**Hand-over after the customer visit: servo motor for packaging machines**

The customer builds packaging machines and sells them under its own name. It wants an industrial servo motor with absolute position feedback and a holding brake, for feed and indexing axes. It needs 10,000 a year. This is a middle-priced product: cost counts, but a stopped line costs the user more.

**Duty**
- 2.3 N m at standstill, 2.1 N m continuous at 3,000 rpm, 9 N m peak, no backlash.
- The customer's drive runs on 400 V three-phase mains.
- The brake holds at least 3.5 N m with the power off. 24 V releases it.
- Belt pull of 350 N at the middle of the shaft end, with 70 N axially either way, for 20,000 hours.

**Fits the existing machine**
- 90 mm square flange, 80 j6 pilot 3 mm high, four M6 screws on a 100 mm circle, put in from the motor's side.
- Plain shaft end 14 k6 x 30 with an M5 centre thread.
- The customer's M23 x 1 cables: eight-way for phases, earth, brake and winding temperature, seventeen-way for position. The fitter must be able to aim each outlet over at least 270 degrees.

**Room and mass**
- No more than 270 mm behind the mounting face, wherever the outlets point, and 90 mm above the shaft's axis. The body stays within the flange's square.
- At most 5.5 kg.

**Surroundings**
- Dust and splashes, IP64. Up to 40 C, with no cooling air or coolant.
- The position sensor must be replaceable without undoing the power wiring.

**Maker**
An electric-motor works with machining, grinding, presswork, winding, impregnation, balancing, painting and test benches. It buys from foundries, forges, extruders, moulders, spring makers, cable shops and electronics and bearing dealers.

The designer's answer:

### What the duty asks for

Continuous power is 2.1 N m x 314 rad/s = 660 W. Three load cases set the sizes: heat at standstill, 9 N m through rotor, stator and flange, and 350 N of belt pull ahead of the front bearing.

### Torque without a gear stage

A 3:1 gear would let a 25 mm stack at 9,000 rpm do the work of a 75 mm one. It would also put backlash between load and encoder, so the rotor shaft is the output.

An 80 mm body with 3 mm walls takes a stator of 74 mm. With a 43.6 mm bore and a 75 mm stack, the mean shear at the rotor is 2.3 / (2π x 0.0215² x 0.075) = 10.6 kPa, modest enough to try without a fan. A 50 mm stack would need 1.5 times the current, and make 2.25 times the heat in each millimetre of slot.

Twelve tooth coils face eight poles. Each coil has 74 turns of 0.45 mm wire, four in series a phase. I expect 1.43 N m/A, so standstill takes 2.3 / 1.43 = 1.6 A. At 3,000 rpm the winding generates 1.43 x 314 / √3 = 260 V, which leaves the drive room on 400 V mains.

### Getting the heat out

A phase has about 5.9 ohms, so standstill makes 3 x 1.6² x 5.9 = 45 W cold and about 65 W hot. Warm magnets, 9% weaker, raise that to 1.77 A and 79 W. The wire then carries 11 A/mm². Coils in still air would run too hot at that density, so the stator is potted in epoxy inside its housing. The stack is shrunk in with 0.09 mm of interference. At 80 degrees of warming, aluminium outgrows steel by 11e-6 x 74 x 80 = 0.065 mm. The 0.025 mm left can vanish in the tolerances, so a retaining compound carries the torque when the fit is hot.

Slot liners and wedges are PET, which I limit to about 130 C. A sensor between two coils reports to the drive, which must cut back there.

### A rotor that turns smoothly

Eight poles and twelve slots cog 24 times a turn, every 15 degrees. The magnets therefore lie in two rows, 7.5 degrees apart, so that the main ripple cancels. One lamination serves both: its poles lie 3.75 degrees off its pin holes, and one core is turned over.

A magnet pulls outward with 0.0085 kg x 0.019 m x 314² = 16 N. Glue and a 0.2 mm glass-fibre band hold it, leaving 0.6 mm of running gap.

### Where the brake keeps its gap

A bought permanent-magnet brake of 4 N m works with a gap of 0.2 to 0.3 mm. At the rear it would stand 155 mm from the fixed bearing. Warming by 80 degrees would shift its gap by 11e-6 x 155 x 80 = 0.14 mm, half of what there is.

It therefore sits at the front. Its body bears on the fixed bearing's outer ring and its hub on the inner one, all in steel. Shims set the gap, and a moulded shroud keeps the leads off the armature. The encoder at the rear must accept about 0.15 mm of axial drift.

### Shaft and bearings

The front bearing is a 6202, fixed; the rear is a 6201, floating. Their centres are 155 mm apart. Belt pull puts 350 x 184 / 155 = 415 N on the front, 420 N with the rotor's weight, and 65 N on the rear.

Three wave washers push the rotor forward with 135 N, about 120 N warm. Against 70 N of inward thrust and 12 N of rotor weight, 38 N remain, so the rotor stays seated. Outward thrust adds up to 205 N on the front bearing. Its equivalent load is 0.46 x 420 + 1.5 x 205 = 500 N, and its life (8,060 / 500)³ x 10⁶ / (3,000 x 60) = 23,000 hours. With the shaft pointing down, the rotor's weight makes that 21,000. Above 140 N of spring that falls below 20,000, so the washers need an upper limit of force.

The shaft is C45. At its 14.4 mm undercut behind the front bearing, bending is 9.7 N m, or 33 MPa, and the peak torque adds 15 MPa of shear. Trebled for notches, these combine to 126 MPa, against about 250 for C45 in rotating bending.

### A body that leaves room for the M6 screws

The housing is an 80 mm square extrusion of 6063 with 3 mm at the flats. Its corners are cut back, with a groove of 6 mm radius behind each mounting hole; a 10 mm screw head clears it by 1 mm. The rear shield's corners reach the screws' axes, so the fitter needs an angled or ball-ended key.

Flange, rear shield and encoder cover close on spigots of 73.96 mm in 74 mm bores. A 1.5 mm O-ring in each 1.2 mm deep groove is squeezed by 20%. The spigot centres; a dowel with play in one piece only clocks. At the flange, four M4 screws at about 3 kN each hold 4 x 3,000 x 0.15 x 0.043 = 77 N m by friction, far above 9.

### Outlets that turn past each other

Side by side on the 60 mm flat, two connectors could stand at most 32.5 mm apart. Each elbow would meet the other's neck over about 100 degrees, leaving 260, which is too little. I stagger them, power on the shield and feedback on the cover, 55 mm apart. Each then turns 300 degrees.

This also keeps power leads out of the cover. They end in two keyed plugs that reach the potted stator through a window in the shield's web. The brake's supply runs forward through a sleeved hole in the stack. Earth has its own screw on a bare seat in the shield. The encoder lead lies in a slack loop.

### Making 10,000 a year

- **Flange, shield, cover:** die-cast A380, with draft and cored pockets for even walls. Seats, spigots and joint faces are machined.
- **Housing:** one section throughout, so it is extruded, sawn and bored.
- **Shaft:** turned, with the journals ground.
- **Laminations:** 0.5 mm M400-50A from progressive dies. The stator's are welded, the rotor's interlocked in the die. The rotor's aluminium end discs are stamped too.
- **Liners and wedges:** cut on steel-rule dies.
- **End insulators, connection ring, shroud:** moulded in PPS-GF40, which takes the heat of winding and potting.

Bearings, brake, encoder, connectors, magnets, seals and screws are bought.

### Building and opening it

The stack is welded, lined, wound and wired, shrunk into the housing from the rear and potted. Cores, magnets and rear bearing go on the shaft, then the brake's hub and the flange with its bearing and brake body. The gap is gauged before the shroud closes it. The brake is plugged in and the rotor guided into the stator. Shield, plugs, encoder and cover follow. The rotor is held on a pole with direct current, and that angle is stored in the encoder.

To change the encoder, four M3 screws free the cover. The power wiring stays untouched, but the angle must be stored again.

### Check against the brief

The model still lacks the changes to brake, housing, shaft, liners and wedges that this list calls for.

- **2.3, 2.1 and 9 N m, 3,000 rpm, 400 V:** the voltage fits at 2.1 N m, and is to be worked out at 9 with the winding's inductance. Whether the customer's drive gives 7.5 A for a warm peak is to be asked. The 9 N m peak and the heating at 40 C without air are to be tested; the PET is the weak spot. In still air alone, with 12 W from the released brake, the body would warm by 91 W / (10 W/m²K x 0.07 m²) = 130 degrees, to 170 C, far past the PET's 130 C. Liners and wedges need a film for 155 C, and the machine plate must draw off enough heat to keep the winding below that; the plate's size must be worked out.
- **No backlash:** met, direct drive.
- **Brake, 3.5 N m, 24 V:** met cold by its rating of 4, missed warm. Magnets weaken with heat: neodymium loses about 9% of its flux over 80 degrees, which leaves 4 x 0.91² = 3.3 N m. A brake guaranteed for 3.5 N m at 100 C must take its place before release, perhaps a longer and dearer one, with housing and shaft lengthened to suit; the warm torque is to be tested.
- **350 N and 70 N for 20,000 hours:** fatigue life met by calculation, 23,000 at the front bearing, or 21,000 with the shaft pointing down. The grease's life in a warm motor is to be tested.
- **Pilot 80 j6:** met, with limits of +0.012 and -0.007. Our lathe strays down to -0.009, so every pilot is gauged and the undersized flanges are scrapped, which costs some castings. The flange screws' counterbores also nick its edge. The nicks can stay, as the rest of the edge still centres.
- **Flange, M6 screws, shaft end, M23 threads:** met, with the angled key. Pin order and encoder link are to be agreed.
- **270 degrees of aim:** met, 300 each. For part of the power outlet's range the other must be turned aside.
- **270 mm long:** met, at most 244 with the feedback outlet turned back, without the cable's plug. The 26 mm left won't hold that plug; if the customer counts it, the outlet must move forward.
- **90 mm above the axis:** met, 81.3. The body, at most 81 mm wide, stays within the flange.
- **5.5 kg:** estimated at 4.3, to be weighed.
- **IP64:** to be tested. Only the front bearing's own seals guard the shaft opening. If they leak, the flange needs a shaft seal.
- **Sensor replaceable:** met.
- **Middle price:** not costed.

design.py (build123d, millimetres) builds the pieces and their assembly, and ends with product, the parts list, where each made piece names the folder of its shop programs. Its other words: bodies: what moves as one, the first standing still; joins: how the copies of a body hold; joints: a tree, each at 0 in the pose drawn; after: joints that move first; holds_by: the pair that keeps a setting, or hand, or load; cables: drawn only; order: each copy with the way it comes from, and how far; show: about six seconds of the product at work; stands: false if it is held, hung or bolted down; mounted: what a wall, door or bench holds; in_place: wound, tied or threaded where it sits; carries: the load of its use; yearly: how many are made in a year; spec: the ratings, loads, sizes and flows of such a product; drives: what moves each axis; tools: tool points with their payload; tolerances: datums, sizes and fits that matter, by piece. Part 1 of 3:

FILE: design.py
"""Permanent-magnet servo motor: 90 mm flange, 2.3 N m, 3000 rpm, 400 V, absolute encoder and holding brake.

Pieces are built with z along the shaft toward the rear and y up. A name that ends in _AT is a distance from the flange's face.
"""

from math import cos, radians, sin, sqrt, tan

from build123d import *


# ---- General
STOCK = 0.5  # left on cast faces that are machined
LEAD_IN = 0.5
SEAM = 0.4  # chamfer round the castings' machined faces
DRAFT_OUT, DRAFT_IN, DRAFT_PIN, DRAFT_LOW = 0.7, 1.4, 1, 3
CAST_FILLET, ROOT_FILLET, TIP_FILLET = 1, 0.8, 0.5  # at walls; at ribs and bosses; at the floors of cored pockets
PITCH = {3: 0.5, 4: 0.7, 5: 0.8}
CLEARANCE = {3: 3.4, 4: 4.5, 6: 6.6}
CAP_HEAD = {3: (5.5, 2.5), 4: (7, 3)}  # ISO 4762: head, key
HOLE_LEAD, RUN_OUT = 0.3, 2  # chamfer of tapped and reamed holes; pitches drilled past a thread
FRONT_DOWEL, REAR_DOWEL = (18, -36), (37.2, -14.8)
COVER_DOWEL = (-REAR_DOWEL[0], REAR_DOWEL[1])
DOWEL_D, DOWEL_L, DOWEL_DEPTH, DOWEL_DRILL, REAMER_ROOM = 3, 6, 3.3, 2.8, 0.6
DOWEL_SLIP_D = 3.3  # in flange, shield and cover: the spigot centres, the dowel only clocks
FIT_K5, FIT_K6, FIT_M6, FIT_H6 = (0.001, 0.009), (0.001, 0.012), (-0.02, -0.004), (0, 0.016)  # ISO 286: shafts of 10 to 18, bores of 30 to 50

# ---- Spigots and their O-rings, alike at all three joints
BORE_D, SPIGOT_D, SPIGOT_L, SPIGOT_BORE = 74, 73.96, 6, 69
RING_BORE, RING_CORD = 71.5, 1.5
GROOVE_D, GROOVE_W, GROOVE_FROM = 71.6, 2, 2.2
MOUTH_L, MOUTH_STEP = 1.4, 0.5  # lead-in for the O-ring

# ---- Front flange, IEC 60072 FF100
FLANGE_W, FLANGE_T, FLANGE_CLIP, FLANGE_DRAFT = 90, 10.5, 7.6, 2
PILOT_D, PILOT_H = 80, 3
PILOT_FIT = (-0.007, 0.012)  # j6; the lathe strays 0.002 below it, so every pilot is gauged
MOUNT_CIRCLE = 100
MOUNT_XY = MOUNT_CIRCLE / 2 * cos(radians(45))
RECESS_D, RECESS_FLOOR, RECESS_DRAFT = 70, 3.5, 5
BOSS_D, BOSS_TOP_D, BOSS_TOP = 44, 41, 1.5
BOSS_RING_D, BOSS_RING_STEP = 35, 0.2
OPENING_D = 24
FLANGE_WEB, FLANGE_HUB_D, FLANGE_HUB_END = 4, 43, 21  # hub, brake bosses and spigot end in one face
FLANGE_SPIGOT_L, BRAKE_BOSS_D = FLANGE_HUB_END - FLANGE_T, 7
POCKET_W, POCKET_REACH, POCKET_DEPTH = 79, (26, 20), 6
RIB_COUNT, RIB_W, RIB_H = 6, 3.5, 6
SEAT_RELIEF_D, SEAT_RELIEF = 29, 0.7
FLANGE_SCREW_Y, FLANGE_SCREW_L = 25, 16
FLANGE_CBORE_D, FLANGE_CBORE = 7.5, 4.4

# ---- Stator housing
BODY_W, BODY_L = 80, 220
HOUSING_AT, SHIELD_AT, COVER_AT = FLANGE_T, 139, 179
HOUSING_L, SHIELD_L, COVER_L = SHIELD_AT - HOUSING_AT, COVER_AT - SHIELD_AT, BODY_L - COVER_AT
HOUSING_CLIP, RELIEF_R, HOUSING_EDGE_R = 14.5, 6, 0.5
PROFILE_BORE = 72.8
HOUSING_THREAD = 12
UNDERCUT_W, UNDERCUT = 1.1, 0.3  # at shoulders

# ---- Rear shield
REAR_CLIP = 10
WEB_FRONT, WEB_REAR = 24, 27
WINDOW_W, PLUG_WINDOW, LEAD_WINDOW = 11.5, (28, 67), (118, 137)  # in the web: the angles of their ends' centres
SHIELD_HUB_D, SHIELD_HUB_END, SHIELD_OPENING = 39, 41, 26
SHIELD_SCREW_X, SHIELD_SCREW_Y, SHIELD_SCREW_L = 34.3, 24.3, 16
WELL_D, WELL_FLOOR = 8, 6.5  # cored wells over the screws
LOBE_X, LOBE_Y, LOBE_WELL_D = 25.4, 32.4, 5.6  # wells that even out the wall
WELL_TAIL, SIDE_TAIL, WELL_TAIL_D, LOBE_FLOOR = (21.5, 34.4), (35.5, 20), 4.6, 6  # widens the shield's wells toward the flats
EARTH_R, EARTH_ANGLE, EARTH_TOP, EARTH_BOSS_W, EARTH_SCREW_L = 26, 225, 31, 9, 8
EARTH_SEAT_D = 10  # spot-faced, and masked against the paint
ENCODER_BOSS_W, ENCODER_THREAD = 7, 7

# ---- Encoder cover
COVER_EDGE_R = 1.5
COVER_END, COVER_ROOM_D, COVER_SEAT = 3, 73.4, 7
COVER_SCREW_XY, COVER_SCREW_L, COVER_THREAD = 31.5, 45, 9
COVER_CBORE_D, COVER_GRIP = 6.5, 37.8
COVER_WELL_X, COVER_WELL_Y, COVER_WELL_D, COVER_WELL_L = 25.8, 34.6, 5.2, 35  # even out the wall, and leave 3 behind the O-ring
COVER_POCKET = [(27.8, 32), (COVER_WELL_Y, COVER_WELL_X), (COVER_SCREW_XY, COVER_SCREW_XY)]  # in the connector's corner, below its screws' tips and 2.2 behind the O-ring

# ---- M23 x 1 angled swivel connectors
SOCKET_X, POWER_AT, FEEDBACK_AT = 15, 152.5, 199
PAD_Y, PAD_W, PAD_R = 39.8, 27.5, 3.5  # milled seat under a foot
WAY_D, WAY_INBOARD, WAY_FLOOR, THROAT_D = 14, 1.2, 25, 17  # the leads' hole under a foot, and the elbow's bore
SCREW_RIB_R, SCREW_RIB_Y = 4.5, 35  # keeps the inner foot screws' holes blind
FOOT_W, FOOT_R, FOOT_T, FOOT_H, FOOT_HOLES, FOOT_SCALLOP = 25.7, 2.5, 3, 11, 19.8, 3.2
FOOT_SCREW_L, FOOT_THREAD = 8, 6
FOOT_RING_BORE, FOOT_GROOVE_W, FOOT_GROOVE = 19, 2.1, 1.15
NECK_D, SWIVEL_D, SWIVEL_L = 24.5, 20, 6
NECK_FLUTE_H = 3  # the foot's scallops run on into the neck, so that a screw passes upright
FOOT_RIB_W, FOOT_RIB, DIMPLE_D, DIMPLE_AHEAD = 4, 0.7, 2, 18
SIDE_FLAT, SIDE_FLAT_FROM, SIDE_FLAT_L = 0.5, 9, 9
ELBOW_H, ELBOW_D, ELBOW_BACK, ELBOW_FRONT = 28, 25, 12.5, 26
RIDGE_W, RIDGE_H, RIDGE_BACK = 10, 13.5, 10
COLLAR_D, COLLAR_L = 26.5, 2.5
BARREL_D, BARREL_BORE, BARREL_ROOT_D, BARREL_ROOT_L = 23, 20.4, 24, 3
BARREL_NOTCH, BARREL_NOTCH_ANGLE = 0.8, 145
POWER_REACH, FEEDBACK_REACH = 43, 43.5
INSERT_BACK, INSERT_FACE = 17, 29.5
CONTACT_TAIL, PIN_CIRCLE, INNER_PIN_CIRCLE = 2, 12.6, 6.6
POWER_SWING, FEEDBACK_SWING = [-115, 185], [-295, 5]  # 300 degrees each, to just short of the other connector's neck

# ---- Bearings: bore, outside, width
FRONT_BEARING, FRONT_BEARING_AT = (15, 35, 11), 8.5  # 6202, fixed: the brake's pilot clamps its outer ring
FRONT_BEARING_END = FRONT_BEARING_AT + FRONT_BEARING[2]
REAR_BEARING, REAR_BEARING_AT = (12, 32, 10), 164  # 6201, floating
BALL_D, BALL_PLAY = 6, 0.1
BEARING_GRIP, SEAT_GRIP, FLOAT_PLAY = 0.004, 0.016, 0.01  # k5 journals, M6 fixed seat, H6 floating seat
# Three nested wave washers, each 2.9 high when free, push with 135 N (120 warm), against 70 N of thrust and 12 N of rotor
WAVES, WAVE_OD, WAVE_ID, WAVE_T, WAVE_H = 3, 31.6, 26.4, 0.35, 1.7
SHIM_OD, SHIM_ID, SHIM_T = 31.8, 22, 0.5  # DIN 988 22 x 32, outside d12
WAVE_AT = REAR_BEARING_AT + REAR_BEARING[2]
SHIM_AT = WAVE_AT + WAVE_H + (WAVES - 1) * WAVE_T
CLIP_T, CLIP_SLOT = 1, 1.1
SHAFT_CLIP, SHAFT_CLIP_AT = (14.3, 2.2, 3.6), FRONT_BEARING_AT - CLIP_T  # DIN 471 15: groove, width, lug

# ---- Stator: 12 tooth coils of 74 turns, four in series a phase, in star, potted in the housing
SHEET_T, SHEETS, STACK_AT = 0.5, 150, 54.5  # stacks are made up to their height within half a sheet
STACK_L = SHEET_T * SHEETS
STACK_MIDDLE, STACK_END = STACK_AT + STACK_L / 2, STACK_AT + STACK_L
STATOR_D, STATOR_BORE = BORE_D + 0.09, 43.6  # shrink fit: 100 MPa in the housing's flats when cold, 0.02 left at 100 C
TEETH, TOOTH_W, SLOT_TOP, SLOT_BACK, SLOT_MOUTH, SLOT_R = 12, 5.6, 23, 32, 2.4, 0.6
HALF_PITCH = 180 / TEETH
PIN_HOLE_D, PIN_HOLE_R, PIN_HOLES = 2.5, 33.5, 4
STACK_SLEEVE = (2.2, 2.46)  # lines the stacking hole that the brake's leads pass
WELD_GROOVE_R, WELD_GROOVE = 1.5, 0.8
LINER_T, LINER_MOUTH, LINER_PLAY = 0.25, 2, 0.1  # the lips reach past the teeth's tips
WEDGE_W, WEDGE_T = 5.4, 0.5  # laps each lip by 1.7: 3 of creepage from winding to iron, all in resin
OVERHANG = 2.5  # the liners run on through the insulators' plates: creepage from winding to iron
LINER_L = STACK_L + 2 * OVERHANG
INSULATOR_D, INSULATOR_T, INSULATOR_H = 71, 1.6, 8.5
CROWN_W, CROWN_R = 5.9, 1.5  # the wire bends over it; it covers the liners' ends, and its parting line lies below their faces
GUARD_W, POST_W, POST_T, PEG_D, PEG_L = 6.4, 9, 1.1, PIN_HOLE_D + 0.08, 2.5
COIL_FROM, COIL_TO, COIL_GAP, COIL_HEAD, COIL_R = 24, 31.4, 2, 3.5, 4  # a 1.5 mm winding needle passes the gap
WINDING_END = STACK_END + OVERHANG + CROWN_R + COIL_HEAD
LINK_RING_AT, LINK_RING_H, COMB_W, CHANNEL_W, CHANNEL_H = STACK_END + INSULATOR_H, 3, 4.4, 1.2, 1.8  # connection ring: one channel a phase
LINK_RING_END, LINK_RING_FOOT = LINK_RING_AT + LINK_RING_H, (1.2, 5.4, 2)
CHANNEL_RADII = (24.6, 26.8, 29)
SENSOR_W, SENSOR_T, SENSOR_R, SENSOR_AT, SENSOR_ANGLE = 2.8, COIL_GAP * cos(radians(HALF_PITCH)), 28, STACK_END - 8, 15  # fills the gap between two coils
SPLICE_D, SLEEVE_L, SPLICE_ANGLE = 3.2, 8, 180
RESIN_AT, RESIN_END, RESIN_CAP_D, RESIN_BOSS = STACK_AT - INSULATOR_H, 145, 68, (12, 4)  # the cap stands in the shield's bay
RESIN_BAY, RESIN_BAY_D = (-5.4, 36.8), 13  # in the cap, round the shield's screw rib

# ---- Plugs on the stator: radial size, width, length
SOCKET_R, PHASE_ANGLE, AUXILIARY_ANGLE = 27, 60, 30
PHASE_SOCKET, AUXILIARY_SOCKET, BRAKE_SOCKET = (6, 11, 19), (6, 6, 19), (4.5, 6, 8)
PLUG_NOSE, PLUG_WALL, PLUG_GRIP, BRAKE_PLUG_GRIP = 5, 0.8, 8, 3
BRAKE_SOCKET_R = 33

# ---- Rotor: 8 poles in two rows
POLES, ROW_SKEW = 8, 7.5  # the poles lie half the skew off the holes, and the front core is turned over
CORE_D, CORE_BORE, CORE_RIB_W, CORE_RIB_H = 36, 20, 1.3, 0.7
CORE_HOLE_D, CORE_HOLE_R, CORE_HOLES = 3, 14, 4
INTERLOCK_D, INTERLOCK_H = 2, 0.25
MAGNET_D, MAGNET_W, MAGNET_CROWN_R, MAGNET_L = 42, 12.4, 8, 37
MAGNET_GLUE = 0.15  # at each end disc; 0.7 stays free between the rows
BAND_T = 0.2
DISC_D, DISC_T = 41, 2
PUTTY_D, PUTTY_H, PUTTY_R = 6, 1.5, 16.5

# ---- Shaft, with an IEC 60072 end 14 k6 x 30 and a DIN 332 M5 centre hole
END_D, END_L, END_CHAMFER = 14.006, 30, 1
CENTRE_THREAD, CENTRE_SINK_D = 12.5, 7.5
SHOULDER_D, KNURL_D = 19.4, CORE_BORE + 0.08
SHAFT_COLLAR_D, HUB_SEAT_D, TAIL_D, STUB_D = 24, 16.99, 16, 9.98
KNURL_AT, SHAFT_COLLAR_AT = STACK_AT - DISC_T - 2.5, STACK_END + DISC_T
HUB_SEAT_AT, HUB_L, TAIL_AT, STUB_AT, SHAFT_END = 22, 28, 146, 175, 190
STUB_THREAD, STUB_SINK_D = 10, 5.5
KEY_W, KEY_L, KEYWAY, HUB_KEYWAY = 5, 12, 3, 2.3  # DIN 6885
GAP_SHIM, HUB_SHIM = (15, 21), (17, 24)  # DIN 988, before and behind the brake's hub
HUB_AT = FRONT_BEARING_END + SHIM_T
HUB_END = HUB_AT + HUB_L
KEY_AT, HUB_STOP_AT = HUB_END - KEY_L, HUB_END + SHIM_T
FRONT_JOURNAL, REAR_JOURNAL = FRONT_BEARING[0] + BEARING_GRIP, REAR_BEARING[0] + BEARING_GRIP
FRONT_GROOVES = [(SHAFT_CLIP[0], SHAFT_CLIP_AT, SHAFT_CLIP_AT + CLIP_SLOT),  # floor, from, to: a circlip's groove, then undercuts
                 (FRONT_BEARING[0] - 2 * UNDERCUT, HUB_SEAT_AT - UNDERCUT_W, HUB_SEAT_AT), (CORE_BORE - 2 * UNDERCUT, SHAFT_COLLAR_AT - UNDERCUT_W, SHAFT_COLLAR_AT)]
REAR_GROOVES = [(REAR_BEARING[0] - 2 * UNDERCUT, REAR_BEARING_AT, REAR_BEARING_AT + UNDERCUT_W)]

# ---- Permanent-magnet holding brake, drawn released
# Its body stands on the fixed bearing's outer ring and its hub on the inner one, all steel: heat leaves the gap as set, and end play can only open it.
BRAKE_AT, BRAKE_D, BRAKE_L, BRAKE_BORE, BRAKE_GAP = FLANGE_HUB_END, 56, 20, 28, 0.25
BRAKE_PILOT = BRAKE_AT - FRONT_BEARING_END + 0.03  # nips the outer ring, which is bought to a width of 0/-0.02
BRAKE_PLATE_D, BRAKE_PLATE_T, BRAKE_SCREW_R, BRAKE_SCREW_L, BRAKE_THREAD = 71, 3.5, 32.5, 10, 8
BRAKE_COIL, BRAKE_MAGNET = (36, 51, 8, 19.5), (42, 55, BRAKE_PLATE_T, 5)  # bore, outside, from, to
BRAKE_BYPASS = 0.7  # air between the poles, which the coil drives the magnet's flux through
BRAKE_HUB_D, BRAKE_HUB_BORE, BRAKE_FLANGE_D, BRAKE_FLANGE_T = 26, 17, 41, 3
ARMATURE_BORE, ARMATURE_T, ARMATURE_AT = 28, 3.5, BRAKE_AT + BRAKE_L + BRAKE_GAP
BRAKE_SPRING, BRAKE_SPRING_T = (32, 52), HUB_END - BRAKE_FLANGE_T - ARMATURE_AT - ARMATURE_T
SHROUD_BORE, SHROUD_T, SHROUD_L, SHROUD_SEAT, SHROUD_FLARE = BRAKE_D + 0.2, 1.2, 21, 3, 1  # keeps the leads off the armature
SHROUD_NOTCH, SHROUD_TURN, BRAKE_EXIT, BRAKE_EXIT_D = (8, 9), 190, 10, 3  # for the brake's leads

# ---- Inductive absolute encoder
ENCODER_AT = SHIELD_AT + SHIELD_HUB_END
ENCODER_D, ENCODER_L, ENCODER_EAR, ENCODER_PILOT = 58, 18, 3, 2
ENCODER_HUB_D, ENCODER_HUB_BORE, ENCODER_HUB_FLOOR, CODE_DISC_D = 16, 10, 4, 38
BOARD_T, CENTRAL_SCREW_L = 1.6, 12
UNIT_SCREW_R, UNIT_SCREW_L = 24.5, 8
PLUG, PLUG_XY = (7, 13, 4), (-3, 16)

# ---- Leads, over their insulation
PHASE_WIRE, SIGNAL_WIRE, LINK_WIRE, ENCODER_LEAD = 1.6, 1, 0.8, 3
LUG_T, LUG_W, LUG_REACH, LUG_TUBE, LOCK_WASHER_T = 0.8, 8, 11, 3.4, 0.9
BRAID_T, BRAID_L, POWER_BRAID_SUNK, FEEDBACK_BRAID_SUNK = 0.5, 25, 14.5, 11  # lines the swivel and the leads' hole, past its inner edge
COIL_END_ANGLE = 7  # where the wire leaves a coil
PHASE_TAGS = (1, -1, 0)  # the socket's poles for W, V and U: the sequence U, V, W turns the shaft clockwise, seen from its end (IEC 60034-8)


def corners(x, y):
    return [(x, y), (-x, y), (-x, -y), (x, -y)]


def polar(radius, angle, *z):
    return (radius * cos(radians(angle)), radius * sin(radians(angle)), *z)


def lean(depth, angle):
    return depth * tan(radians(angle))


CAST_W = BODY_W + 2 * lean(SHIELD_L + STOCK, DRAFT_OUT)  # shield and cover at their partings
MOUNT_HOLES = corners(MOUNT_XY, MOUNT_XY)
FLANGE_SCREWS = corners(MOUNT_XY, FLANGE_SCREW_Y)
SHIELD_SCREWS = corners(SHIELD_SCREW_X, SHIELD_SCREW_Y)
LOBES = corners(LOBE_X, LOBE_Y)
COVER_SCREWS = corners(COVER_SCREW_XY, COVER_SCREW_XY)
COVER_WELLS = corners(COVER_WELL_X, COVER_WELL_Y)[1:] + corners(COVER_WELL_Y, COVER_WELL_X)[1:]
FOOT_SCREWS = corners(FOOT_HOLES / 2, FOOT_HOLES / 2)
BRAKE_SCREWS = [polar(BRAKE_SCREW_R, a) for a in (0, 120, 240)]
INTERLOCKS = [polar(CORE_HOLE_R, 360 / CORE_HOLES * (i + 0.5)) for i in range(CORE_HOLES)]
ENCODER_SCREWS = [(UNIT_SCREW_R, 0), (-UNIT_SCREW_R, 0)]
EARTH_SCREW = polar(EARTH_R, EARTH_ANGLE)
POWER_PAD = Plane((-SOCKET_X, PAD_Y, POWER_AT - SHIELD_AT), x_dir=(-1, 0, 0), z_dir=(0, 1, 0))
FEEDBACK_PAD = Plane((SOCKET_X, PAD_Y, FEEDBACK_AT - COVER_AT), x_dir=(-1, 0, 0), z_dir=(0, 1, 0))
POWER_PINS = [polar(PIN_CIRCLE / 2, a) for a in (60, 0, -60)] + [(0, 0)]  # U, V, W, earth
AUXILIARY_PINS = [polar(PIN_CIRCLE / 2, a) for a in (234, 198, 162, 126)]  # sensor + and -, brake + and -
FEEDBACK_PINS = [(0, 0)] + [polar(INNER_PIN_CIRCLE / 2, 90 + 72 * i) for i in range(5)] + [polar(PIN_CIRCLE / 2, 270 + 360 / 11 * i) for i in range(11)]
FRONT_FACE = Plane((0, 0, 0), x_dir=(1, 0, 0), z_dir=(0, 0, -1))
STANDING = (Align.CENTER, Align.CENTER, Align.MIN)
HANGING = (Align.CENTER, Align.CENTER, Align.MAX)


# ---------------------------------------------------------------- Sections

def half_section(points):
    """A half section through (radius, z) or (radius, z, fillet), to be revolved about z."""
    with BuildSketch(Plane.XZ) as section:
        with BuildLine():
            Polyline([p[:2] for p in points], close=True)
        make_face()
        for r, z, radius in (p for p in points if len(p) == 3):
            fillet(section.vertices().sort_by_distance((r, z, 0))[0], radius)
    return section.sketch


def ring_section(bore, outside, start, end):
    return half_section([(bore / 2, start), (outside / 2, start), (outside / 2, end), (bore / 2, end)])


def inside_of(contour):
    """All that lies between a contour and the axis."""
    return half_section([(0, contour[0][1]), *contour, (0, contour[-1][1])])


def clipped_square(width, clip, z=0):
    with BuildSketch(Plane.XY.offset(z)) as square:
        Rectangle(width, width)
        chamfer(square.vertices(), clip)
    return square.sketch


def spigot_contour(face, way, diameter=SPIGOT_D, length=SPIGOT_L):
    """From a spigot's bore over its end to the joint face at z = face; it points along way."""
    r, end = diameter / 2, face + way * length
    return [(SPIGOT_BORE / 2 - 1, end), (r - LEAD_IN, end), (r, end - way * LEAD_IN), (r, face)]


def spigot_stock(face, way, **size):
    """All that lies outside a spigot and its joint face."""
    contour = spigot_contour(face, way, **size)
    r, end = contour[0]
    return half_section([*contour, (FLANGE_W, face), (FLANGE_W, end + way), (r, end + way)])


def ring_groove(face, way):
    return ring_section(GROOVE_D, BORE_D + 1, face + way * GROOVE_FROM, face + way * (GROOVE_FROM + GROOVE_W))


def circles(plane, places, diameter):
    with BuildSketch(plane) as sketch:
        with Locations(*places):
            Circle(diameter / 2)
    return sketch.sketch


def core_pin(diameter, tip, root, draft=DRAFT_PIN):
    """The room of a cored hole: its diameter at z = tip, widening toward z = root."""
    with BuildPart() as pin:
        revolve(inside_of([(diameter / 2, tip, TIP_FILLET), (diameter / 2 + lean(abs(root - tip), draft), root)]))
    return pin.part


def blind_holes(plane, places, diameter, depth, drill, deeper):
    """The room of chamfered holes under a plane, each with its drilled end and the drill's point."""
    r, end = diameter / 2, -depth - deeper
    pilot = [(drill / 2, -depth), (drill / 2, end)] if deeper else []
    with BuildPart() as hole:
        revolve(half_section([(0, 0), (r + HOLE_LEAD, 0), (r, -HOLE_LEAD), (r, -depth), *pilot, (0, end - 0.3 * drill)]))
    with BuildPart() as holes:
        with Locations(plane):
            with Locations(*places):
                add(hole.part)
    return holes.part


def tapped_holes(plane, places, size, depth):
    return blind_holes(plane, places, size, depth, size - PITCH[size], RUN_OUT * PITCH[size])


def dowel_hole(plane, place):
    return blind_holes(plane, place, DOWEL_D, DOWEL_DEPTH, DOWEL_DRILL, REAMER_ROOM)


def dowel_slip_hole(plane, place):
    return blind_holes(plane, place, DOWEL_SLIP_D, DOWEL_DEPTH, DOWEL_SLIP_D, 0)


def from_front(places):
    """Places as they lie on FRONT_FACE."""
    return [(x, -y) for x, y in places]


def pad_outline(pad, open_ended=False):
    with BuildSketch(pad) as seat:
        RectangleRounded(PAD_W, PAD_W, PAD_R)
        if open_ended:
            Rectangle(PAD_W, PAD_W / 2 + 1, align=(Align.CENTER, Align.MAX))
    return seat.sketch


def rim(part, z):
    """The outer edges of the joint face at z."""
    return max(part.faces().filter_by(Plane.XY).filter_by_position(Axis.Z, z - 0.01, z + 0.01), key=lambda f: f.area).outer_wire().edges()


FRONT_SEAT_R = (FRONT_BEARING[1] - SEAT_GRIP) / 2
FRONT_SEAT = [(FRONT_SEAT_R + HOLE_LEAD, FLANGE_HUB_END), (FRONT_SEAT_R, FLANGE_HUB_END - HOLE_LEAD), (FRONT_SEAT_R, FRONT_BEARING_AT),
              (SEAT_RELIEF_D / 2, FRONT_BEARING_AT), (SEAT_RELIEF_D / 2 - SEAT_RELIEF, FRONT_BEARING_AT - SEAT_RELIEF),
              (OPENING_D / 2, FRONT_BEARING_AT - SEAT_RELIEF), (OPENING_D / 2, 0)]
SEAT_FLOOR = SHIM_AT + SHIM_T - SHIELD_AT
REAR_SEAT_R = (REAR_BEARING[1] + FLOAT_PLAY) / 2
REAR_SEAT = [(REAR_SEAT_R + 2 * LEAD_IN, WEB_FRONT - LEAD_IN), (REAR_SEAT_R, WEB_FRONT + LEAD_IN),
             (REAR_SEAT_R, SEAT_FLOOR), (SHIELD_OPENING / 2, SEAT_FLOOR), (SHIELD_OPENING / 2, SHIELD_HUB_END + 1)]
ENCODER_SEAT = [(ENCODER_D / 2 + 2, SHIELD_HUB_END + 1), (ENCODER_D / 2 + 1, SHIELD_HUB_END), (SHIELD_OPENING / 2 + LEAD_IN, SHIELD_HUB_END),
                (SHIELD_OPENING / 2 - LEAD_IN, SHIELD_HUB_END - 2 * LEAD_IN)]
MOUTH = [(BORE_D / 2 + MOUTH_STEP, 0), (BORE_D / 2, MOUTH_L)]
STATOR_STOP = STACK_AT - HOUSING_AT
STATOR_SEAT = [*[(r, HOUSING_L - z) for r, z in MOUTH], (BORE_D / 2, STATOR_STOP)]
FLANGE_SEAT = [(PROFILE_BORE / 2 - STOCK, FLANGE_SPIGOT_L + 1 + COVER_SEAT), (BORE_D / 2, FLANGE_SPIGOT_L + 1), *MOUTH[::-1]]
COVER_MOUTH = [*MOUTH, (BORE_D / 2, COVER_SEAT)]
SHROUD_INSIDE = [(SHROUD_BORE / 2 + lean(SHROUD_L - SHROUD_SEAT, SHROUD_FLARE), 0), (SHROUD_BORE / 2, SHROUD_L - SHROUD_SEAT), (SHROUD_BORE / 2, SHROUD_L - HOLE_LEAD)]


def shaft_contour():
    """The shaft's outline from the drive end to the encoder stub; every step has a lead-in."""
    front = [(END_D, -END_L, END_CHAMFER, END_CHAMFER), (FRONT_JOURNAL, 0, (FRONT_JOURNAL - END_D) / 2, LEAD_IN),
             (HUB_SEAT_D, HUB_SEAT_AT, LEAD_IN, 1), (SHOULDER_D, HUB_STOP_AT, 0.2, 0.2),
             (KNURL_D, KNURL_AT, (KNURL_D - SHOULDER_D) / 2, 1), (SHAFT_COLLAR_D, SHAFT_COLLAR_AT, 0.3, 0.3)]
    rear = [(STUB_D, SHAFT_END, LEAD_IN, -LEAD_IN), (REAR_JOURNAL, STUB_AT, 0.3, -0.8), (TAIL_D, REAR_BEARING_AT, 0.2, -0.2), (SHAFT_COLLAR_D, TAIL_AT, 0.3, -0.3)]
    halves = []
    for steps in (front, rear):
        points = []
        for d, z, rise, run in steps:
            if points and d / 2 - rise > points[-1][0] + 0.01:
                points.append((points[-1][0], z))
            points += [(d / 2 - rise, z), (d / 2, z + run)]
        halves.append(points)
    return halves


# ---------------------------------------------------------------- Housing

def front_flange_casting():
    back, floor, top = FLANGE_T + STOCK, RECESS_FLOOR + FLANGE_WEB, -PILOT_H - STOCK
    spigot_end, hub_end, seat = back + FLANGE_SPIGOT_L, FLANGE_HUB_END + STOCK, FRONT_BEARING_AT + STOCK
    seat_r, opening_r, root_r = FRONT_BEARING[1] / 2 - STOCK, OPENING_D / 2 - STOCK, BORE_D / 2 + STOCK + lean(FLANGE_SPIGOT_L, DRAFT_IN)
    with BuildPart() as casting:
        extrude(clipped_square(FLANGE_W, FLANGE_CLIP, back), amount=-back - STOCK, taper=FLANGE_DRAFT)
        Cylinder(BORE_D / 2 - 1, 4 * FLANGE_T, mode=Mode.SUBTRACT)
        revolve(half_section([
            (opening_r, BOSS_TOP + BOSS_RING_STEP), (BOSS_RING_D / 2 - BOSS_RING_STEP, BOSS_TOP + BOSS_RING_STEP), (BOSS_RING_D / 2, BOSS_TOP),
            (BOSS_TOP_D / 2, BOSS_TOP, 1), (BOSS_D / 2, RECESS_FLOOR, 1),  # boss
            (RECESS_D / 2 - lean(RECESS_FLOOR - top, RECESS_DRAFT), RECESS_FLOOR, 1), (RECESS_D / 2, top),  # recess
            (PILOT_D / 2 + STOCK, top), (PILOT_D / 2 + STOCK + lean(PILOT_H, DRAFT_LOW), -STOCK, ROOT_FILLET), (PILOT_D / 2 + 2, -STOCK),  # pilot
            (root_r, back), (BORE_D / 2 + STOCK, spigot_end), (SPIGOT_BORE / 2, spigot_end),
            (SPIGOT_BORE / 2 - lean(spigot_end - floor, DRAFT_LOW), floor, CAST_FILLET),  # spigot
            (FLANGE_HUB_D / 2 + lean(hub_end - floor, FLANGE_DRAFT), floor, CAST_FILLET), (FLANGE_HUB_D / 2, hub_end), (seat_r, hub_end),
            (seat_r - lean(hub_end - seat, DRAFT_IN), seat, 1), (opening_r - lean(seat - BOSS_TOP, FLANGE_DRAFT), seat)]))  # bearing hub
        with BuildSketch(Plane.XY.offset(floor - 1)):
            with PolarLocations((FLANGE_HUB_D + SPIGOT_BORE) / 4, RIB_COUNT):
                Rectangle((SPIGOT_BORE - FLANGE_HUB_D) / 2 + 2, RIB_W)
        extrude(amount=RIB_H + 1, taper=DRAFT_LOW)
        fillet(casting.edges(Select.NEW), ROOT_FILLET)
        extrude(circles(Plane.XY.offset(floor - 1), BRAKE_SCREWS, BRAKE_BOSS_D), amount=hub_end - floor + 1, taper=DRAFT_IN)
        face = Plane.XY.offset(-STOCK)
        extrude(circles(face, MOUNT_HOLES, CLEARANCE[6] - STOCK), amount=back + STOCK, taper=DRAFT_LOW, mode=Mode.SUBTRACT)
        extrude(circles(face, FLANGE_SCREWS, CLEARANCE[4] - STOCK), amount=back + STOCK, taper=DRAFT_LOW, mode=Mode.SUBTRACT)
        with BuildSketch(Plane.XY.offset(back)) as pockets:  # even out the wall where the housing hides them
            Rectangle(2 * POCKET_REACH[0], POCKET_W)
            Rectangle(POCKET_W, 2 * POCKET_REACH[1])
            Circle(root_r + 0.05, mode=Mode.SUBTRACT)
            with Locations(FRONT_DOWEL):
                Rectangle(2 * DOWEL_D, 4 * DOWEL_D, mode=Mode.SUBTRACT)
            fillet(pockets.vertices(), 1.2)
        extrude(amount=-POCKET_DEPTH, taper=FLANGE_DRAFT, mode=Mode.SUBTRACT)
        fillet(casting.edges(Select.LAST).group_by(Axis.Z)[0], TIP_FILLET)
    return casting.part


def make_front_flange():
    with BuildPart() as flange:
        add(front_flange_casting())
        revolve(spigot_stock(0, -1, diameter=PILOT_D, length=PILOT_H), mode=Mode.SUBTRACT)
        revolve(spigot_stock(FLANGE_T, 1, length=FLANGE_SPIGOT_L), mode=Mode.SUBTRACT)
        revolve(ring_groove(FLANGE_T, 1), mode=Mode.SUBTRACT)
        for face in (0, FLANGE_T):
            chamfer(rim(flange.part, face), SEAM)
        revolve(inside_of([(FLANGE_HUB_D, FLANGE_HUB_END + 1), (FLANGE_HUB_D, FLANGE_HUB_END), *FRONT_SEAT]), mode=Mode.SUBTRACT)
        add(tapped_holes(Plane.XY.offset(FLANGE_HUB_END), BRAKE_SCREWS, 3, BRAKE_THREAD), mode=Mode.SUBTRACT)
        extrude(circles(Plane.XY, MOUNT_HOLES, CLEARANCE[6]), amount=FLANGE_T, mode=Mode.SUBTRACT)
        extrude(circles(Plane.XY, FLANGE_SCREWS, CLEARANCE[4]), amount=FLANGE_T, mode=Mode.SUBTRACT)
        extrude(circles(Plane.XY.offset(-PILOT_H), FLANGE_SCREWS, FLANGE_CBORE_D), amount=PILOT_H + FLANGE_CBORE, mode=Mode.SUBTRACT)
        add(dowel_slip_hole(Plane.XY.offset(FLANGE_T), [FRONT_DOWEL]), mode=Mode.SUBTRACT)
    return flange.part


def housing_profile():
    with BuildSketch() as profile:
        add(clipped_square(BODY_W, HOUSING_CLIP))
        with Locations(*MOUNT_HOLES):
            Circle(RELIEF_R, mode=Mode.SUBTRACT)  # the way to the mounting screws
        fillet(profile.vertices(), HOUSING_EDGE_R)
        Circle(PROFILE_BORE / 2, mode=Mode.SUBTRACT)
    return profile.sketch


def make_stator_housing():
    with BuildPart() as housing:
        extrude(housing_profile(), amount=HOUSING_L)
        revolve(inside_of(STATOR_SEAT), mode=Mode.SUBTRACT)
        revolve(ring_section(0, BORE_D + 2 * UNDERCUT, STATOR_STOP, STATOR_STOP + UNDERCUT_W), mode=Mode.SUBTRACT)
        revolve(inside_of(FLANGE_SEAT), mode=Mode.SUBTRACT)
        add(tapped_holes(FRONT_FACE, FLANGE_SCREWS, 4, HOUSING_THREAD), mode=Mode.SUBTRACT)
        add(dowel_hole(FRONT_FACE, from_front([FRONT_DOWEL])), mode=Mode.SUBTRACT)
        add(tapped_holes(Plane.XY.offset(HOUSING_L), SHIELD_SCREWS, 4, HOUSING_THREAD), mode=Mode.SUBTRACT)
        add(dowel_hole(Plane.XY.offset(HOUSING_L), [REAR_DOWEL]), mode=Mode.SUBTRACT)
    return housing.part


def way_core():
    """The room of the slide that cores the power leads' hole."""
    with BuildPart() as core:
        extrude(circles(POWER_PAD.offset(1), [(-WAY_INBOARD, 0)], WAY_D - STOCK), amount=WAY_FLOOR - PAD_Y - 1, taper=DRAFT_LOW)
    return core.part


def rear_shield_casting():
    front, back = -SPIGOT_L - STOCK, SHIELD_L + SPIGOT_L + STOCK
    web, hub_end, floor = WEB_FRONT, SHIELD_HUB_END + STOCK, SEAT_FLOOR - STOCK
    spigot_r, seat_r, opening_r = BORE_D / 2 + STOCK, REAR_SEAT_R - STOCK, SHIELD_OPENING / 2 - STOCK
    root_r = spigot_r + lean(SPIGOT_L, FLANGE_DRAFT)
    with BuildPart() as casting:
        extrude(clipped_square(CAST_W, REAR_CLIP, SHIELD_L + STOCK), amount=-SHIELD_L - 2 * STOCK, taper=DRAFT_OUT)
        revolve(inside_of([(spigot_r, front), (root_r, -STOCK), (root_r, SHIELD_L + STOCK), (spigot_r, back)]))
        revolve(inside_of([
            (SPIGOT_BORE / 2, front), (SPIGOT_BORE / 2 - lean(web - front, DRAFT_IN), web, CAST_FILLET),  # bay for the winding's end
            (seat_r, web), (seat_r - lean(floor - web, DRAFT_IN), floor, 1),
            (opening_r, floor), (opening_r - lean(hub_end - floor, DRAFT_LOW), hub_end),
            (SHIELD_HUB_D / 2, hub_end), (SHIELD_HUB_D / 2 + lean(hub_end - WEB_REAR, DRAFT_IN), WEB_REAR, CAST_FILLET),  # bearing hub
            (SPIGOT_BORE / 2 - lean(back - WEB_REAR, DRAFT_IN), WEB_REAR, CAST_FILLET), (SPIGOT_BORE / 2, back)]), mode=Mode.SUBTRACT)
        with BuildSketch(Plane.XY.offset(WEB_REAR)):  # encoder bosses
            with PolarLocations(UNIT_SCREW_R - 2, 2):
                SlotCenterToCenter(4, ENCODER_BOSS_W)
        extrude(amount=hub_end - WEB_REAR, taper=FLANGE_DRAFT)
        fillet(casting.edges(Select.NEW).filter_by_position(Axis.Z, 0, hub_end - 1), ROOT_FILLET)
        with BuildSketch(Plane.XY.offset(WEB_REAR)):  # earth boss
            with PolarLocations(EARTH_R - 2.5, 1, EARTH_ANGLE):
                SlotCenterToCenter(5, EARTH_BOSS_W)
        extrude(amount=EARTH_TOP + STOCK - WEB_REAR, taper=DRAFT_LOW)
        fillet(casting.edges(Select.NEW), ROOT_FILLET)
        extrude(circles(Plane.XY.offset(web), [(FOOT_HOLES / 2 - SOCKET_X, SCREW_RIB_Y)], 2 * SCREW_RIB_R), amount=-web, taper=DRAFT_PIN)
        with BuildSketch(Plane.XY.offset(WEB_REAR)):
            for start, end in (PLUG_WINDOW, LEAD_WINDOW):
                SlotArc(Edge.make_circle(SOCKET_R, start_angle=start, end_angle=end), WINDOW_W)
        extrude(amount=web - WEB_REAR, taper=RECESS_DRAFT, mode=Mode.SUBTRACT)
        tails = corners(*WELL_TAIL)
        short_tails = [tails.pop(1), *corners(*SIDE_TAIL)]  # these reach just past the web
        for places, tip, level in ((SHIELD_SCREWS, WELL_D, WELL_FLOOR), (LOBES, LOBE_WELL_D, LOBE_FLOOR), (tails, WELL_TAIL_D, LOBE_FLOOR), (short_tails, WELL_TAIL_D, web - 3.5)):
            with Locations(*places):
                add(core_pin(tip, level, back), mode=Mode.SUBTRACT)
        add(way_core(), mode=Mode.SUBTRACT)
    return casting.part


def make_rear_shield():
    with BuildPart() as shield:
        add(rear_shield_casting())
        for face, way in ((0, -1), (SHIELD_L, 1)):
            revolve(spigot_stock(face, way), mode=Mode.SUBTRACT)
            revolve(ring_groove(face, way), mode=Mode.SUBTRACT)
            chamfer(rim(shield.part, face), SEAM)
        revolve(inside_of(REAR_SEAT), mode=Mode.SUBTRACT)
        revolve(inside_of(ENCODER_SEAT), mode=Mode.SUBTRACT)
        web, back = Plane.XY.offset(WEB_FRONT), Plane.XY.offset(SHIELD_L)
        extrude(circles(Plane.XY, SHIELD_SCREWS, CLEARANCE[4]), amount=WELL_FLOOR, mode=Mode.SUBTRACT)
        add(dowel_slip_hole(FRONT_FACE, from_front([REAR_DOWEL])), mode=Mode.SUBTRACT)
        add(tapped_holes(back, COVER_SCREWS, 3, COVER_THREAD), mode=Mode.SUBTRACT)
        add(dowel_hole(back, [COVER_DOWEL]), mode=Mode.SUBTRACT)
        extrude(circles(web, [EARTH_SCREW], 4), amount=EARTH_TOP - WEB_FRONT, mode=Mode.SUBTRACT)
        extrude(circles(Plane.XY.offset(EARTH_TOP), [EARTH_SCREW], EARTH_SEAT_D), amount=2 * STOCK, mode=Mode.SUBTRACT)
        add(tapped_holes(Plane.XY.offset(SHIELD_HUB_END), ENCODER_SCREWS, 3, ENCODER_THREAD), mode=Mode.SUBTRACT)
        extrude(pad_outline(POWER_PAD, open_ended=True), amount=2, mode=Mode.SUBTRACT)
        extrude(circles(POWER_PAD, [(-WAY_INBOARD, 0)], WAY_D), amount=WAY_FLOOR - PAD_Y, mode=Mode.SUBTRACT)
        add(tapped_holes(POWER_PAD, FOOT_SCREWS, 3, FOOT_THREAD), mode=Mode.SUBTRACT)
    return shield.part


def encoder_cover_casting():
    floor = COVER_L - COVER_END
    with BuildPart() as casting:
        extrude(clipped_square(CAST_W, REAR_CLIP, -STOCK), amount=COVER_L + STOCK, taper=DRAFT_OUT)
        fillet(rim(casting.part, COVER_L), COVER_EDGE_R)
        revolve(inside_of([(COVER_ROOM_D / 2, -STOCK), (COVER_ROOM_D / 2 - lean(floor, DRAFT_PIN), floor, CAST_FILLET)]), mode=Mode.SUBTRACT)
        extrude(circles(Plane.XY.offset(floor), [(SOCKET_X - FOOT_HOLES / 2, SCREW_RIB_Y)], 2 * SCREW_RIB_R), amount=COVER_SEAT - STOCK - floor, taper=DRAFT_PIN)
        with Locations(*COVER_WELLS):
            add(core_pin(COVER_WELL_D, COVER_WELL_L, -STOCK), mode=Mode.SUBTRACT)
        with BuildSketch(Plane.XY.offset(-STOCK)):
            Polygon(*COVER_POCKET, align=None)
            offset(amount=COVER_WELL_D / 2 + lean(COVER_WELL_L + STOCK, DRAFT_PIN))
        extrude(amount=COVER_WELL_L + STOCK, taper=DRAFT_PIN, mode=Mode.SUBTRACT)
        fillet(casting.edges(Select.LAST).group_by(Axis.Z)[-1], TIP_FILLET)
        with Locations(*COVER_SCREWS):
            add(core_pin(COVER_CBORE_D, COVER_GRIP, COVER_L, DRAFT_LOW), mode=Mode.SUBTRACT)
    return casting.part


def make_encoder_cover():
    with BuildPart() as cover:
        add(encoder_cover_casting())
        split(bisect_by=Plane.XY)
        chamfer(rim(cover.part, 0), SEAM)
        revolve(inside_of(COVER_MOUTH), mode=Mode.SUBTRACT)
        extrude(circles(Plane.XY, COVER_SCREWS, CLEARANCE[3]), amount=COVER_GRIP, mode=Mode.SUBTRACT)
        add(dowel_slip_hole(FRONT_FACE, from_front([COVER_DOWEL])), mode=Mode.SUBTRACT)
        extrude(pad_outline(FEEDBACK_PAD), amount=2, mode=Mode.SUBTRACT)
        extrude(circles(FEEDBACK_PAD, [(WAY_INBOARD, 0)], WAY_D), amount=WAY_FLOOR - PAD_Y, mode=Mode.SUBTRACT)
        add(tapped_holes(FEEDBACK_PAD, FOOT_SCREWS, 3, FOOT_THREAD), mode=Mode.SUBTRACT)
    return cover.part


# ---------------------------------------------------------------- Stator

def slot_corners(inset=0):
    """Half a slot that lies along x, inset from the iron: under the tooth's tip, at its root, and in the middle of the yoke."""
    half, flank, back, top = radians(HALF_PITCH), TOOTH_W / 2 + inset, SLOT_BACK - inset, SLOT_TOP + inset
    return [(top, top * tan(half) - flank / cos(half)), (back * cos(half) + flank * sin(half), back * sin(half) - flank * cos(half)), (back / cos(half), 0)]


def slot_outline(inset=0):
    side = slot_corners(inset)
    with BuildSketch() as slot:
        Polygon(*[(x, -y) for x, y in side], *side[1::-1], align=None)
        fillet(slot.vertices(), SLOT_R - inset)
    return slot.sketch


def make_stator_lamination():
    with BuildPart() as sheet:
        with BuildSketch():
            Circle(STATOR_D / 2)
            Circle(STATOR_BORE / 2, mode=Mode.SUBTRACT)
            with PolarLocations(0, TEETH, HALF_PITCH):
                add(slot_outline(), mode=Mode.SUBTRACT)
            with PolarLocations(SLOT_TOP, TEETH, HALF_PITCH):
                Rectangle(2 * SLOT_MOUTH, SLOT_MOUTH, mode=Mode.SUBTRACT)  # for the winding needle
            with PolarLocations(PIN_HOLE_R, PIN_HOLES):
                Circle(PIN_HOLE_D / 2, mode=Mode.SUBTRACT)  # for the stacking pins, then the insulators' pegs and the brake's leads
            with PolarLocations(STATOR_D / 2 + WELD_GROOVE_R - WELD_GROOVE, PIN_HOLES, 2 * HALF_PITCH):
                Circle(WELD_GROOVE_R, mode=Mode.SUBTRACT)  # the seams lie below the fit
        extrude(amount=SHEET_T)
    return sheet.part


def make_slot_liner():
    with BuildPart() as liner:
        with BuildSketch():
            add(slot_outline())
            add(slot_outline(LINER_T), mode=Mode.SUBTRACT)
            with Locations((SLOT_TOP, 0)):
                Rectangle(1, LINER_MOUTH, mode=Mode.SUBTRACT)
        extrude(amount=LINER_L)
    return liner.part


def make_slot_wedge():
    with BuildPart() as wedge:
        with Locations((SLOT_TOP + LINER_T, 0, 0)):
            Box(WEDGE_T, WEDGE_W, LINER_L, align=(Align.MIN, Align.CENTER, Align.MIN))
    return wedge.part


def insulator_bobbin():
    """What stands on the tooth along x: the crown, between a guard at the bore and a post at the yoke."""
    with BuildPart() as bobbin:
        with BuildSketch(Plane.XY.offset(OVERHANG)):
            with Locations((COIL_FROM - INSULATOR_T / 2, 0)):
                Rectangle(INSULATOR_T, GUARD_W)  # the wedges pass between the guards
            with Locations((COIL_TO + POST_T / 2, 0)):
                Rectangle(POST_T, POST_W)
        extrude(amount=INSULATOR_H - OVERHANG, taper=DRAFT_PIN)
        with BuildSketch(Plane.YZ.offset(COIL_FROM - POST_T / 2)):
            with Locations((0, OVERHANG)):
                SlotOverall(CROWN_W, 2 * CROWN_R)
                Rectangle(CROWN_W, CROWN_R, align=(Align.CENTER, Align.MAX), mode=Mode.SUBTRACT)
        extrude(amount=COIL_TO - COIL_FROM + POST_T)
    return bobbin.part


def make_end_insulator():
    bobbin = insulator_bobbin()
    with BuildPart() as insulator:
        with BuildSketch() as plate:  # covers yoke and teeth, round the liners' ends
            Circle(INSULATOR_D / 2)
            RegularPolygon(SLOT_BACK + LINER_PLAY, TEETH, major_radius=False, rotation=HALF_PITCH, mode=Mode.SUBTRACT)
            with PolarLocations((COIL_FROM + SLOT_BACK) / 2, TEETH):
                Rectangle(SLOT_BACK - COIL_FROM + 2 * INSULATOR_T, TOOTH_W - 2 * LINER_PLAY)
            fillet(plate.face().inner_wires()[0].vertices(), SLOT_R)
            with PolarLocations(INSULATOR_D / 2, 2):
                SlotOverall(INSULATOR_D - 2 * (COIL_TO + POST_T + LINER_PLAY), PIN_HOLE_D, mode=Mode.SUBTRACT)  # for the brake's leads
        extrude(amount=OVERHANG)
        with PolarLocations(0, TEETH):
            add(bobbin)
        with PolarLocations(PIN_HOLE_R, 2, 90):
            Cylinder(PEG_D / 2, PEG_L, align=HANGING)
        chamfer(insulator.edges().group_by(Axis.Z)[0], 0.4)
    return insulator.part


def make_connection_ring():
    hoop, rim_r = COIL_FROM - INSULATOR_T, CHANNEL_RADII[-1] + 1.5 * CHANNEL_W
    with BuildPart() as ring:
        with BuildSketch() as plan:  # a hoop with a comb over each coil; the wires come up between the combs
            Circle(COIL_FROM)
            with PolarLocations(rim_r, TEETH):
                Rectangle(rim_r - hoop, COMB_W, align=(Align.MAX, Align.CENTER))
            fillet(plan.vertices(), TIP_FILLET)
            Circle(hoop, mode=Mode.SUBTRACT)
        extrude(amount=LINK_RING_H)
        for r in CHANNEL_RADII:
            revolve(ring_section(2 * r - CHANNEL_W, 2 * r + CHANNEL_W, LINK_RING_H - CHANNEL_H, LINK_RING_H), mode=Mode.SUBTRACT)
        with PolarLocations(COIL_FROM - INSULATOR_T / 2, 3, HALF_PITCH):
            Box(*LINK_RING_FOOT, align=HANGING)  # between the insulator's guards, these centre and clock it
        chamfer(ring.edges().group_by(Axis.Z)[0].group_by(SortBy.LENGTH)[0], LEAD_IN)
    return ring.part


def coil_envelope():
    """A coil on the tooth that lies along x, with its window still shut."""
    with BuildPart() as envelope:
        for x in (COIL_FROM, COIL_TO):
            with BuildSketch(Plane.YZ.offset(x)):
                RectangleRounded(2 * lean(x, HALF_PITCH) - COIL_GAP, LINER_L + 2 * (CROWN_R + COIL_HEAD), COIL_R)
        loft(ruled=True)
    return envelope.part


def make_coil():
    with BuildPart() as coil:
        add(coil_envelope())
        with BuildSketch(Plane.YZ):
            RectangleRounded(TOOTH_W + 2 * LINER_T, LINER_L + 2 * CROWN_R, CROWN_R)
        extrude(amount=STATOR_D / 2, mode=Mode.SUBTRACT)
    return coil.part

def make_winding_resin():
    """Poured under vacuum between the housing, a mandrel in the bore and two caps; z = 0 is the middle of the stack."""
    front, stack, plate, end = RESIN_AT - STACK_MIDDLE, STACK_L / 2, LINER_L / 2, RESIN_END - STACK_MIDDLE
    bore, cap = STATOR_BORE / 2, RESIN_CAP_D / 2
    coil, wedge, insulator = coil_envelope(), make_slot_wedge(), make_end_insulator()
    sockets = [Solid.make_box(a, b, c, Plane((-a / 2, -b / 2, 0))) for a, b, c in (PHASE_SOCKET, AUXILIARY_SOCKET, BRAKE_SOCKET)]
    embedded = [(place, insulator) for place in INSULATOR_PLACES] + list(zip((PHASE_PLACE, AUXILIARY_PLACE, BRAKE_SOCKET_PLACE), sockets))
    embedded += [(LINK_RING_PLACE, make_connection_ring()), (SENSOR_PLACE, make_temperature_sensor()), (SPLICE_PLACE, make_star_splice())]
    with BuildPart() as resin:
        revolve(ring_section(STATOR_BORE, PROFILE_BORE, front, -plate))  # round the coils' heads
        revolve(half_section([(bore, plate), (BORE_D / 2, plate), (BORE_D / 2, plate + HOLE_LEAD), (cap, plate + HOLE_LEAD), (cap - lean(end - plate, DRAFT_IN), end), (bore, end)]))
        revolve(ring_section(INSULATOR_D, PROFILE_BORE, -plate, -stack))
        revolve(ring_section(INSULATOR_D, BORE_D, stack, plate))
        with BuildSketch(Plane.XY.offset(-plate)):  # each slot, out to its mouth
            with PolarLocations(0, TEETH, HALF_PITCH):
                add(slot_outline(LINER_T))
            with PolarLocations(SLOT_TOP, TEETH, HALF_PITCH):
                Rectangle(2 * WEDGE_T, LINER_MOUTH)
                Rectangle(SLOT_MOUTH, SLOT_MOUTH, align=(Align.MAX, Align.CENTER))
            Circle(bore, mode=Mode.SUBTRACT)
        extrude(amount=LINER_L)
        with BuildSketch(Plane.XY.offset(front)):  # boss round the brake's socket
            with PolarLocations(BRAKE_SOCKET_R - BRAKE_SOCKET[0] / 2, 1, AUXILIARY_ANGLE):
                Rectangle(RESIN_BOSS[0], RESIN_BOSS[0], align=(Align.MIN, Align.CENTER))
            Circle(PROFILE_BORE / 2, mode=Mode.INTERSECT)
        extrude(amount=-RESIN_BOSS[1])
        extrude(circles(Plane.XY.offset(end), [RESIN_BAY], RESIN_BAY_D), amount=SHIELD_AT - LEAD_IN - RESIN_END, mode=Mode.SUBTRACT)
        with PolarLocations(0, TEETH):
            add(coil, mode=Mode.SUBTRACT)
        with Locations((0, 0, -plate)):
            with PolarLocations(0, TEETH, HALF_PITCH):
                add(wedge, mode=Mode.SUBTRACT)
        for place, piece in embedded:
            add(at(STACK_MIDDLE).inverse() * place * piece, mode=Mode.SUBTRACT)
    return resin.part


def make_temperature_sensor():
    with BuildPart() as sensor:
        with BuildSketch():
            RectangleRounded(SENSOR_W, SENSOR_T, HOLE_LEAD)
        extrude(amount=SLEEVE_L)
    return sensor.part


def make_star_splice():
    with BuildPart() as splice:
        with BuildSketch(Plane.XZ):
            RectangleRounded(SPLICE_D, SPLICE_D, SPLICE_D / 3, align=(Align.CENTER, Align.MIN))
        extrude(amount=SLEEVE_L / 2, both=True)
    return splice.part


def plug_nose(size):
    """The section of a plug in its socket; the clipped corner is its key."""
    with BuildSketch(Plane.XY.offset(size[2])) as nose:
        Rectangle(size[0] - 2 * PLUG_WALL, size[1] - 2 * PLUG_WALL)
        chamfer(nose.vertices().sort_by_distance((size[0], size[1], 0))[0], PLUG_WALL)
    return nose.sketch


def stator_socket(size):
    with BuildPart() as socket:
        Box(*size, align=STANDING)
        extrude(plug_nose(size), amount=-PLUG_NOSE, mode=Mode.SUBTRACT)
    return socket.part


def stator_plug(size, grip):
    with BuildPart() as plug:
        extrude(plug_nose(size), amount=-PLUG_NOSE)
        chamfer(plug.edges().group_by(Axis.Z)[0], HOLE_LEAD)
        with Locations((0, 0, size[2])):
            Box(*size[:2], grip, align=STANDING)
    return plug.part


# ---------------------------------------------------------------- Rotor

def make_shaft():
    front, rear = shaft_contour()
    with BuildPart() as shaft:
        revolve(inside_of(front + rear[::-1]))
        for floor, start, end in FRONT_GROOVES + REAR_GROOVES:
            revolve(ring_section(floor, floor + 2, start, end), mode=Mode.SUBTRACT)
        for face, way, size, depth, sink in ((-END_L, 1, 5, CENTRE_THREAD, CENTRE_SINK_D), (SHAFT_END, -1, 4, STUB_THREAD, STUB_SINK_D)):  # tapped centres
            core, drilled = size - PITCH[size], depth + RUN_OUT * PITCH[size]
            hole = [(0, 0), (sink, 0), (size, lean((sink - size) / 2, 60)), (size, depth), (core, depth), (core, drilled), (0, drilled + 0.3 * core)]
            revolve(half_section([(d / 2, face + way * z) for d, z in hole]), mode=Mode.SUBTRACT)
        with BuildSketch(Plane((0, HUB_SEAT_D / 2 - KEYWAY, KEY_AT), x_dir=(0, 0, 1), z_dir=(0, 1, 0))):
            SlotOverall(KEY_L, KEY_W)
        extrude(amount=KEYWAY, mode=Mode.SUBTRACT)
    return shaft.part


def make_rotor_lamination():
    with BuildPart() as sheet:
        with BuildSketch():
            Circle(CORE_D / 2)
            with PolarLocations(CORE_D / 2, POLES, 180 / POLES + ROW_SKEW / 2):
                RectangleRounded(2 * CORE_RIB_H, CORE_RIB_W, SHEET_T / 2)  # ribs space the magnets
            Circle(CORE_BORE / 2, mode=Mode.SUBTRACT)
            with PolarLocations(CORE_HOLE_R, CORE_HOLES):
                Circle(CORE_HOLE_D / 2, mode=Mode.SUBTRACT)  # the press's pins pass both cores and both discs
        extrude(amount=SHEET_T)
        extrude(circles(Plane.XY.offset(SHEET_T), INTERLOCKS, INTERLOCK_D), amount=INTERLOCK_H)  # half-sheared: the die presses each peg into the next sheet's pit
        extrude(circles(Plane.XY, INTERLOCKS, INTERLOCK_D), amount=INTERLOCK_H, mode=Mode.SUBTRACT)
    return sheet.part


def plain_ring(bore, outside, start, end):
    with BuildPart() as ring:
        revolve(ring_section(bore, outside, start, end))
    return ring.part


def make_rotor_end_disc():
    with BuildPart() as disc:
        with BuildSketch():
            Circle(DISC_D / 2)
            Circle(CORE_BORE / 2, mode=Mode.SUBTRACT)
            with PolarLocations(CORE_HOLE_R, 2 * CORE_HOLES):
                Circle(CORE_HOLE_D / 2, mode=Mode.SUBTRACT)  # for the press's pins and the last sheet's pegs
        extrude(amount=DISC_T)
    return disc.part


def make_magnet():
    with BuildPart() as magnet:
        with BuildSketch():
            with Locations((MAGNET_D / 2 - MAGNET_CROWN_R, 0)):
                Circle(MAGNET_CROWN_R)
            Rectangle(2 * MAGNET_D, MAGNET_W, mode=Mode.INTERSECT)
            Circle(CORE_D / 2, mode=Mode.SUBTRACT)
        extrude(amount=MAGNET_L)
    return magnet.part


def make_rotor_band():
    with BuildPart() as band:  # drawn taut over the crowns of one row
        for radius, mode in ((MAGNET_CROWN_R + BAND_T, Mode.ADD), (MAGNET_CROWN_R, Mode.SUBTRACT)):
            with BuildSketch():
                RegularPolygon(MAGNET_D / 2 - MAGNET_CROWN_R, POLES)
                offset(amount=radius)
            extrude(amount=MAGNET_L, mode=mode)
    return band.part


def make_balance_putty():
    with BuildPart() as putty:
        Cylinder(PUTTY_D / 2, PUTTY_H, align=STANDING)
        fillet(putty.edges().sort_by(Axis.Z)[-1], 0.8 * PUTTY_H)
    return putty.part


# ---------------------------------------------------------------- Brake and encoder: bought, but for the shroud

def make_brake_shroud():
    mouth, seat = SHROUD_INSIDE[0][0], SHROUD_BORE / 2
    with BuildPart() as shroud:
        revolve(half_section([*SHROUD_INSIDE, (seat + HOLE_LEAD, SHROUD_L), (seat + SHROUD_T, SHROUD_L), (mouth + SHROUD_T, 0)]))
        with BuildSketch(Plane((0, 0, SHROUD_L), x_dir=(1, 0, 0), z_dir=(0, 1, 0))) as notch:
            Trapezoid(*SHROUD_NOTCH, 90 - DRAFT_LOW, align=(Align.CENTER, Align.MIN))
            fillet(notch.vertices().group_by(Axis.Y)[-1], SHROUD_T)
        extrude(amount=BRAKE_D, mode=Mode.SUBTRACT)
    return shroud.part


def make_brake_body():
    """Back plate and inner pole; the pilot centres in the bearing's seat."""
    bore, pilot, pole = BRAKE_BORE / 2, FRONT_SEAT_R - 0.015, BRAKE_COIL[0] / 2
    with BuildPart() as body:
        revolve(half_section([(bore, 0), (bore + 1, -BRAKE_PILOT), (pilot - HOLE_LEAD, -BRAKE_PILOT), (pilot, HOLE_LEAD - BRAKE_PILOT), (pilot, 0),
                              (BRAKE_PLATE_D / 2, 0), (BRAKE_PLATE_D / 2, BRAKE_PLATE_T), (pole, BRAKE_PLATE_T), (pole, BRAKE_L), (bore, BRAKE_L)]))
        extrude(circles(Plane.XY, BRAKE_SCREWS, CLEARANCE[3]), amount=BRAKE_PLATE_T, mode=Mode.SUBTRACT)
    return body.part
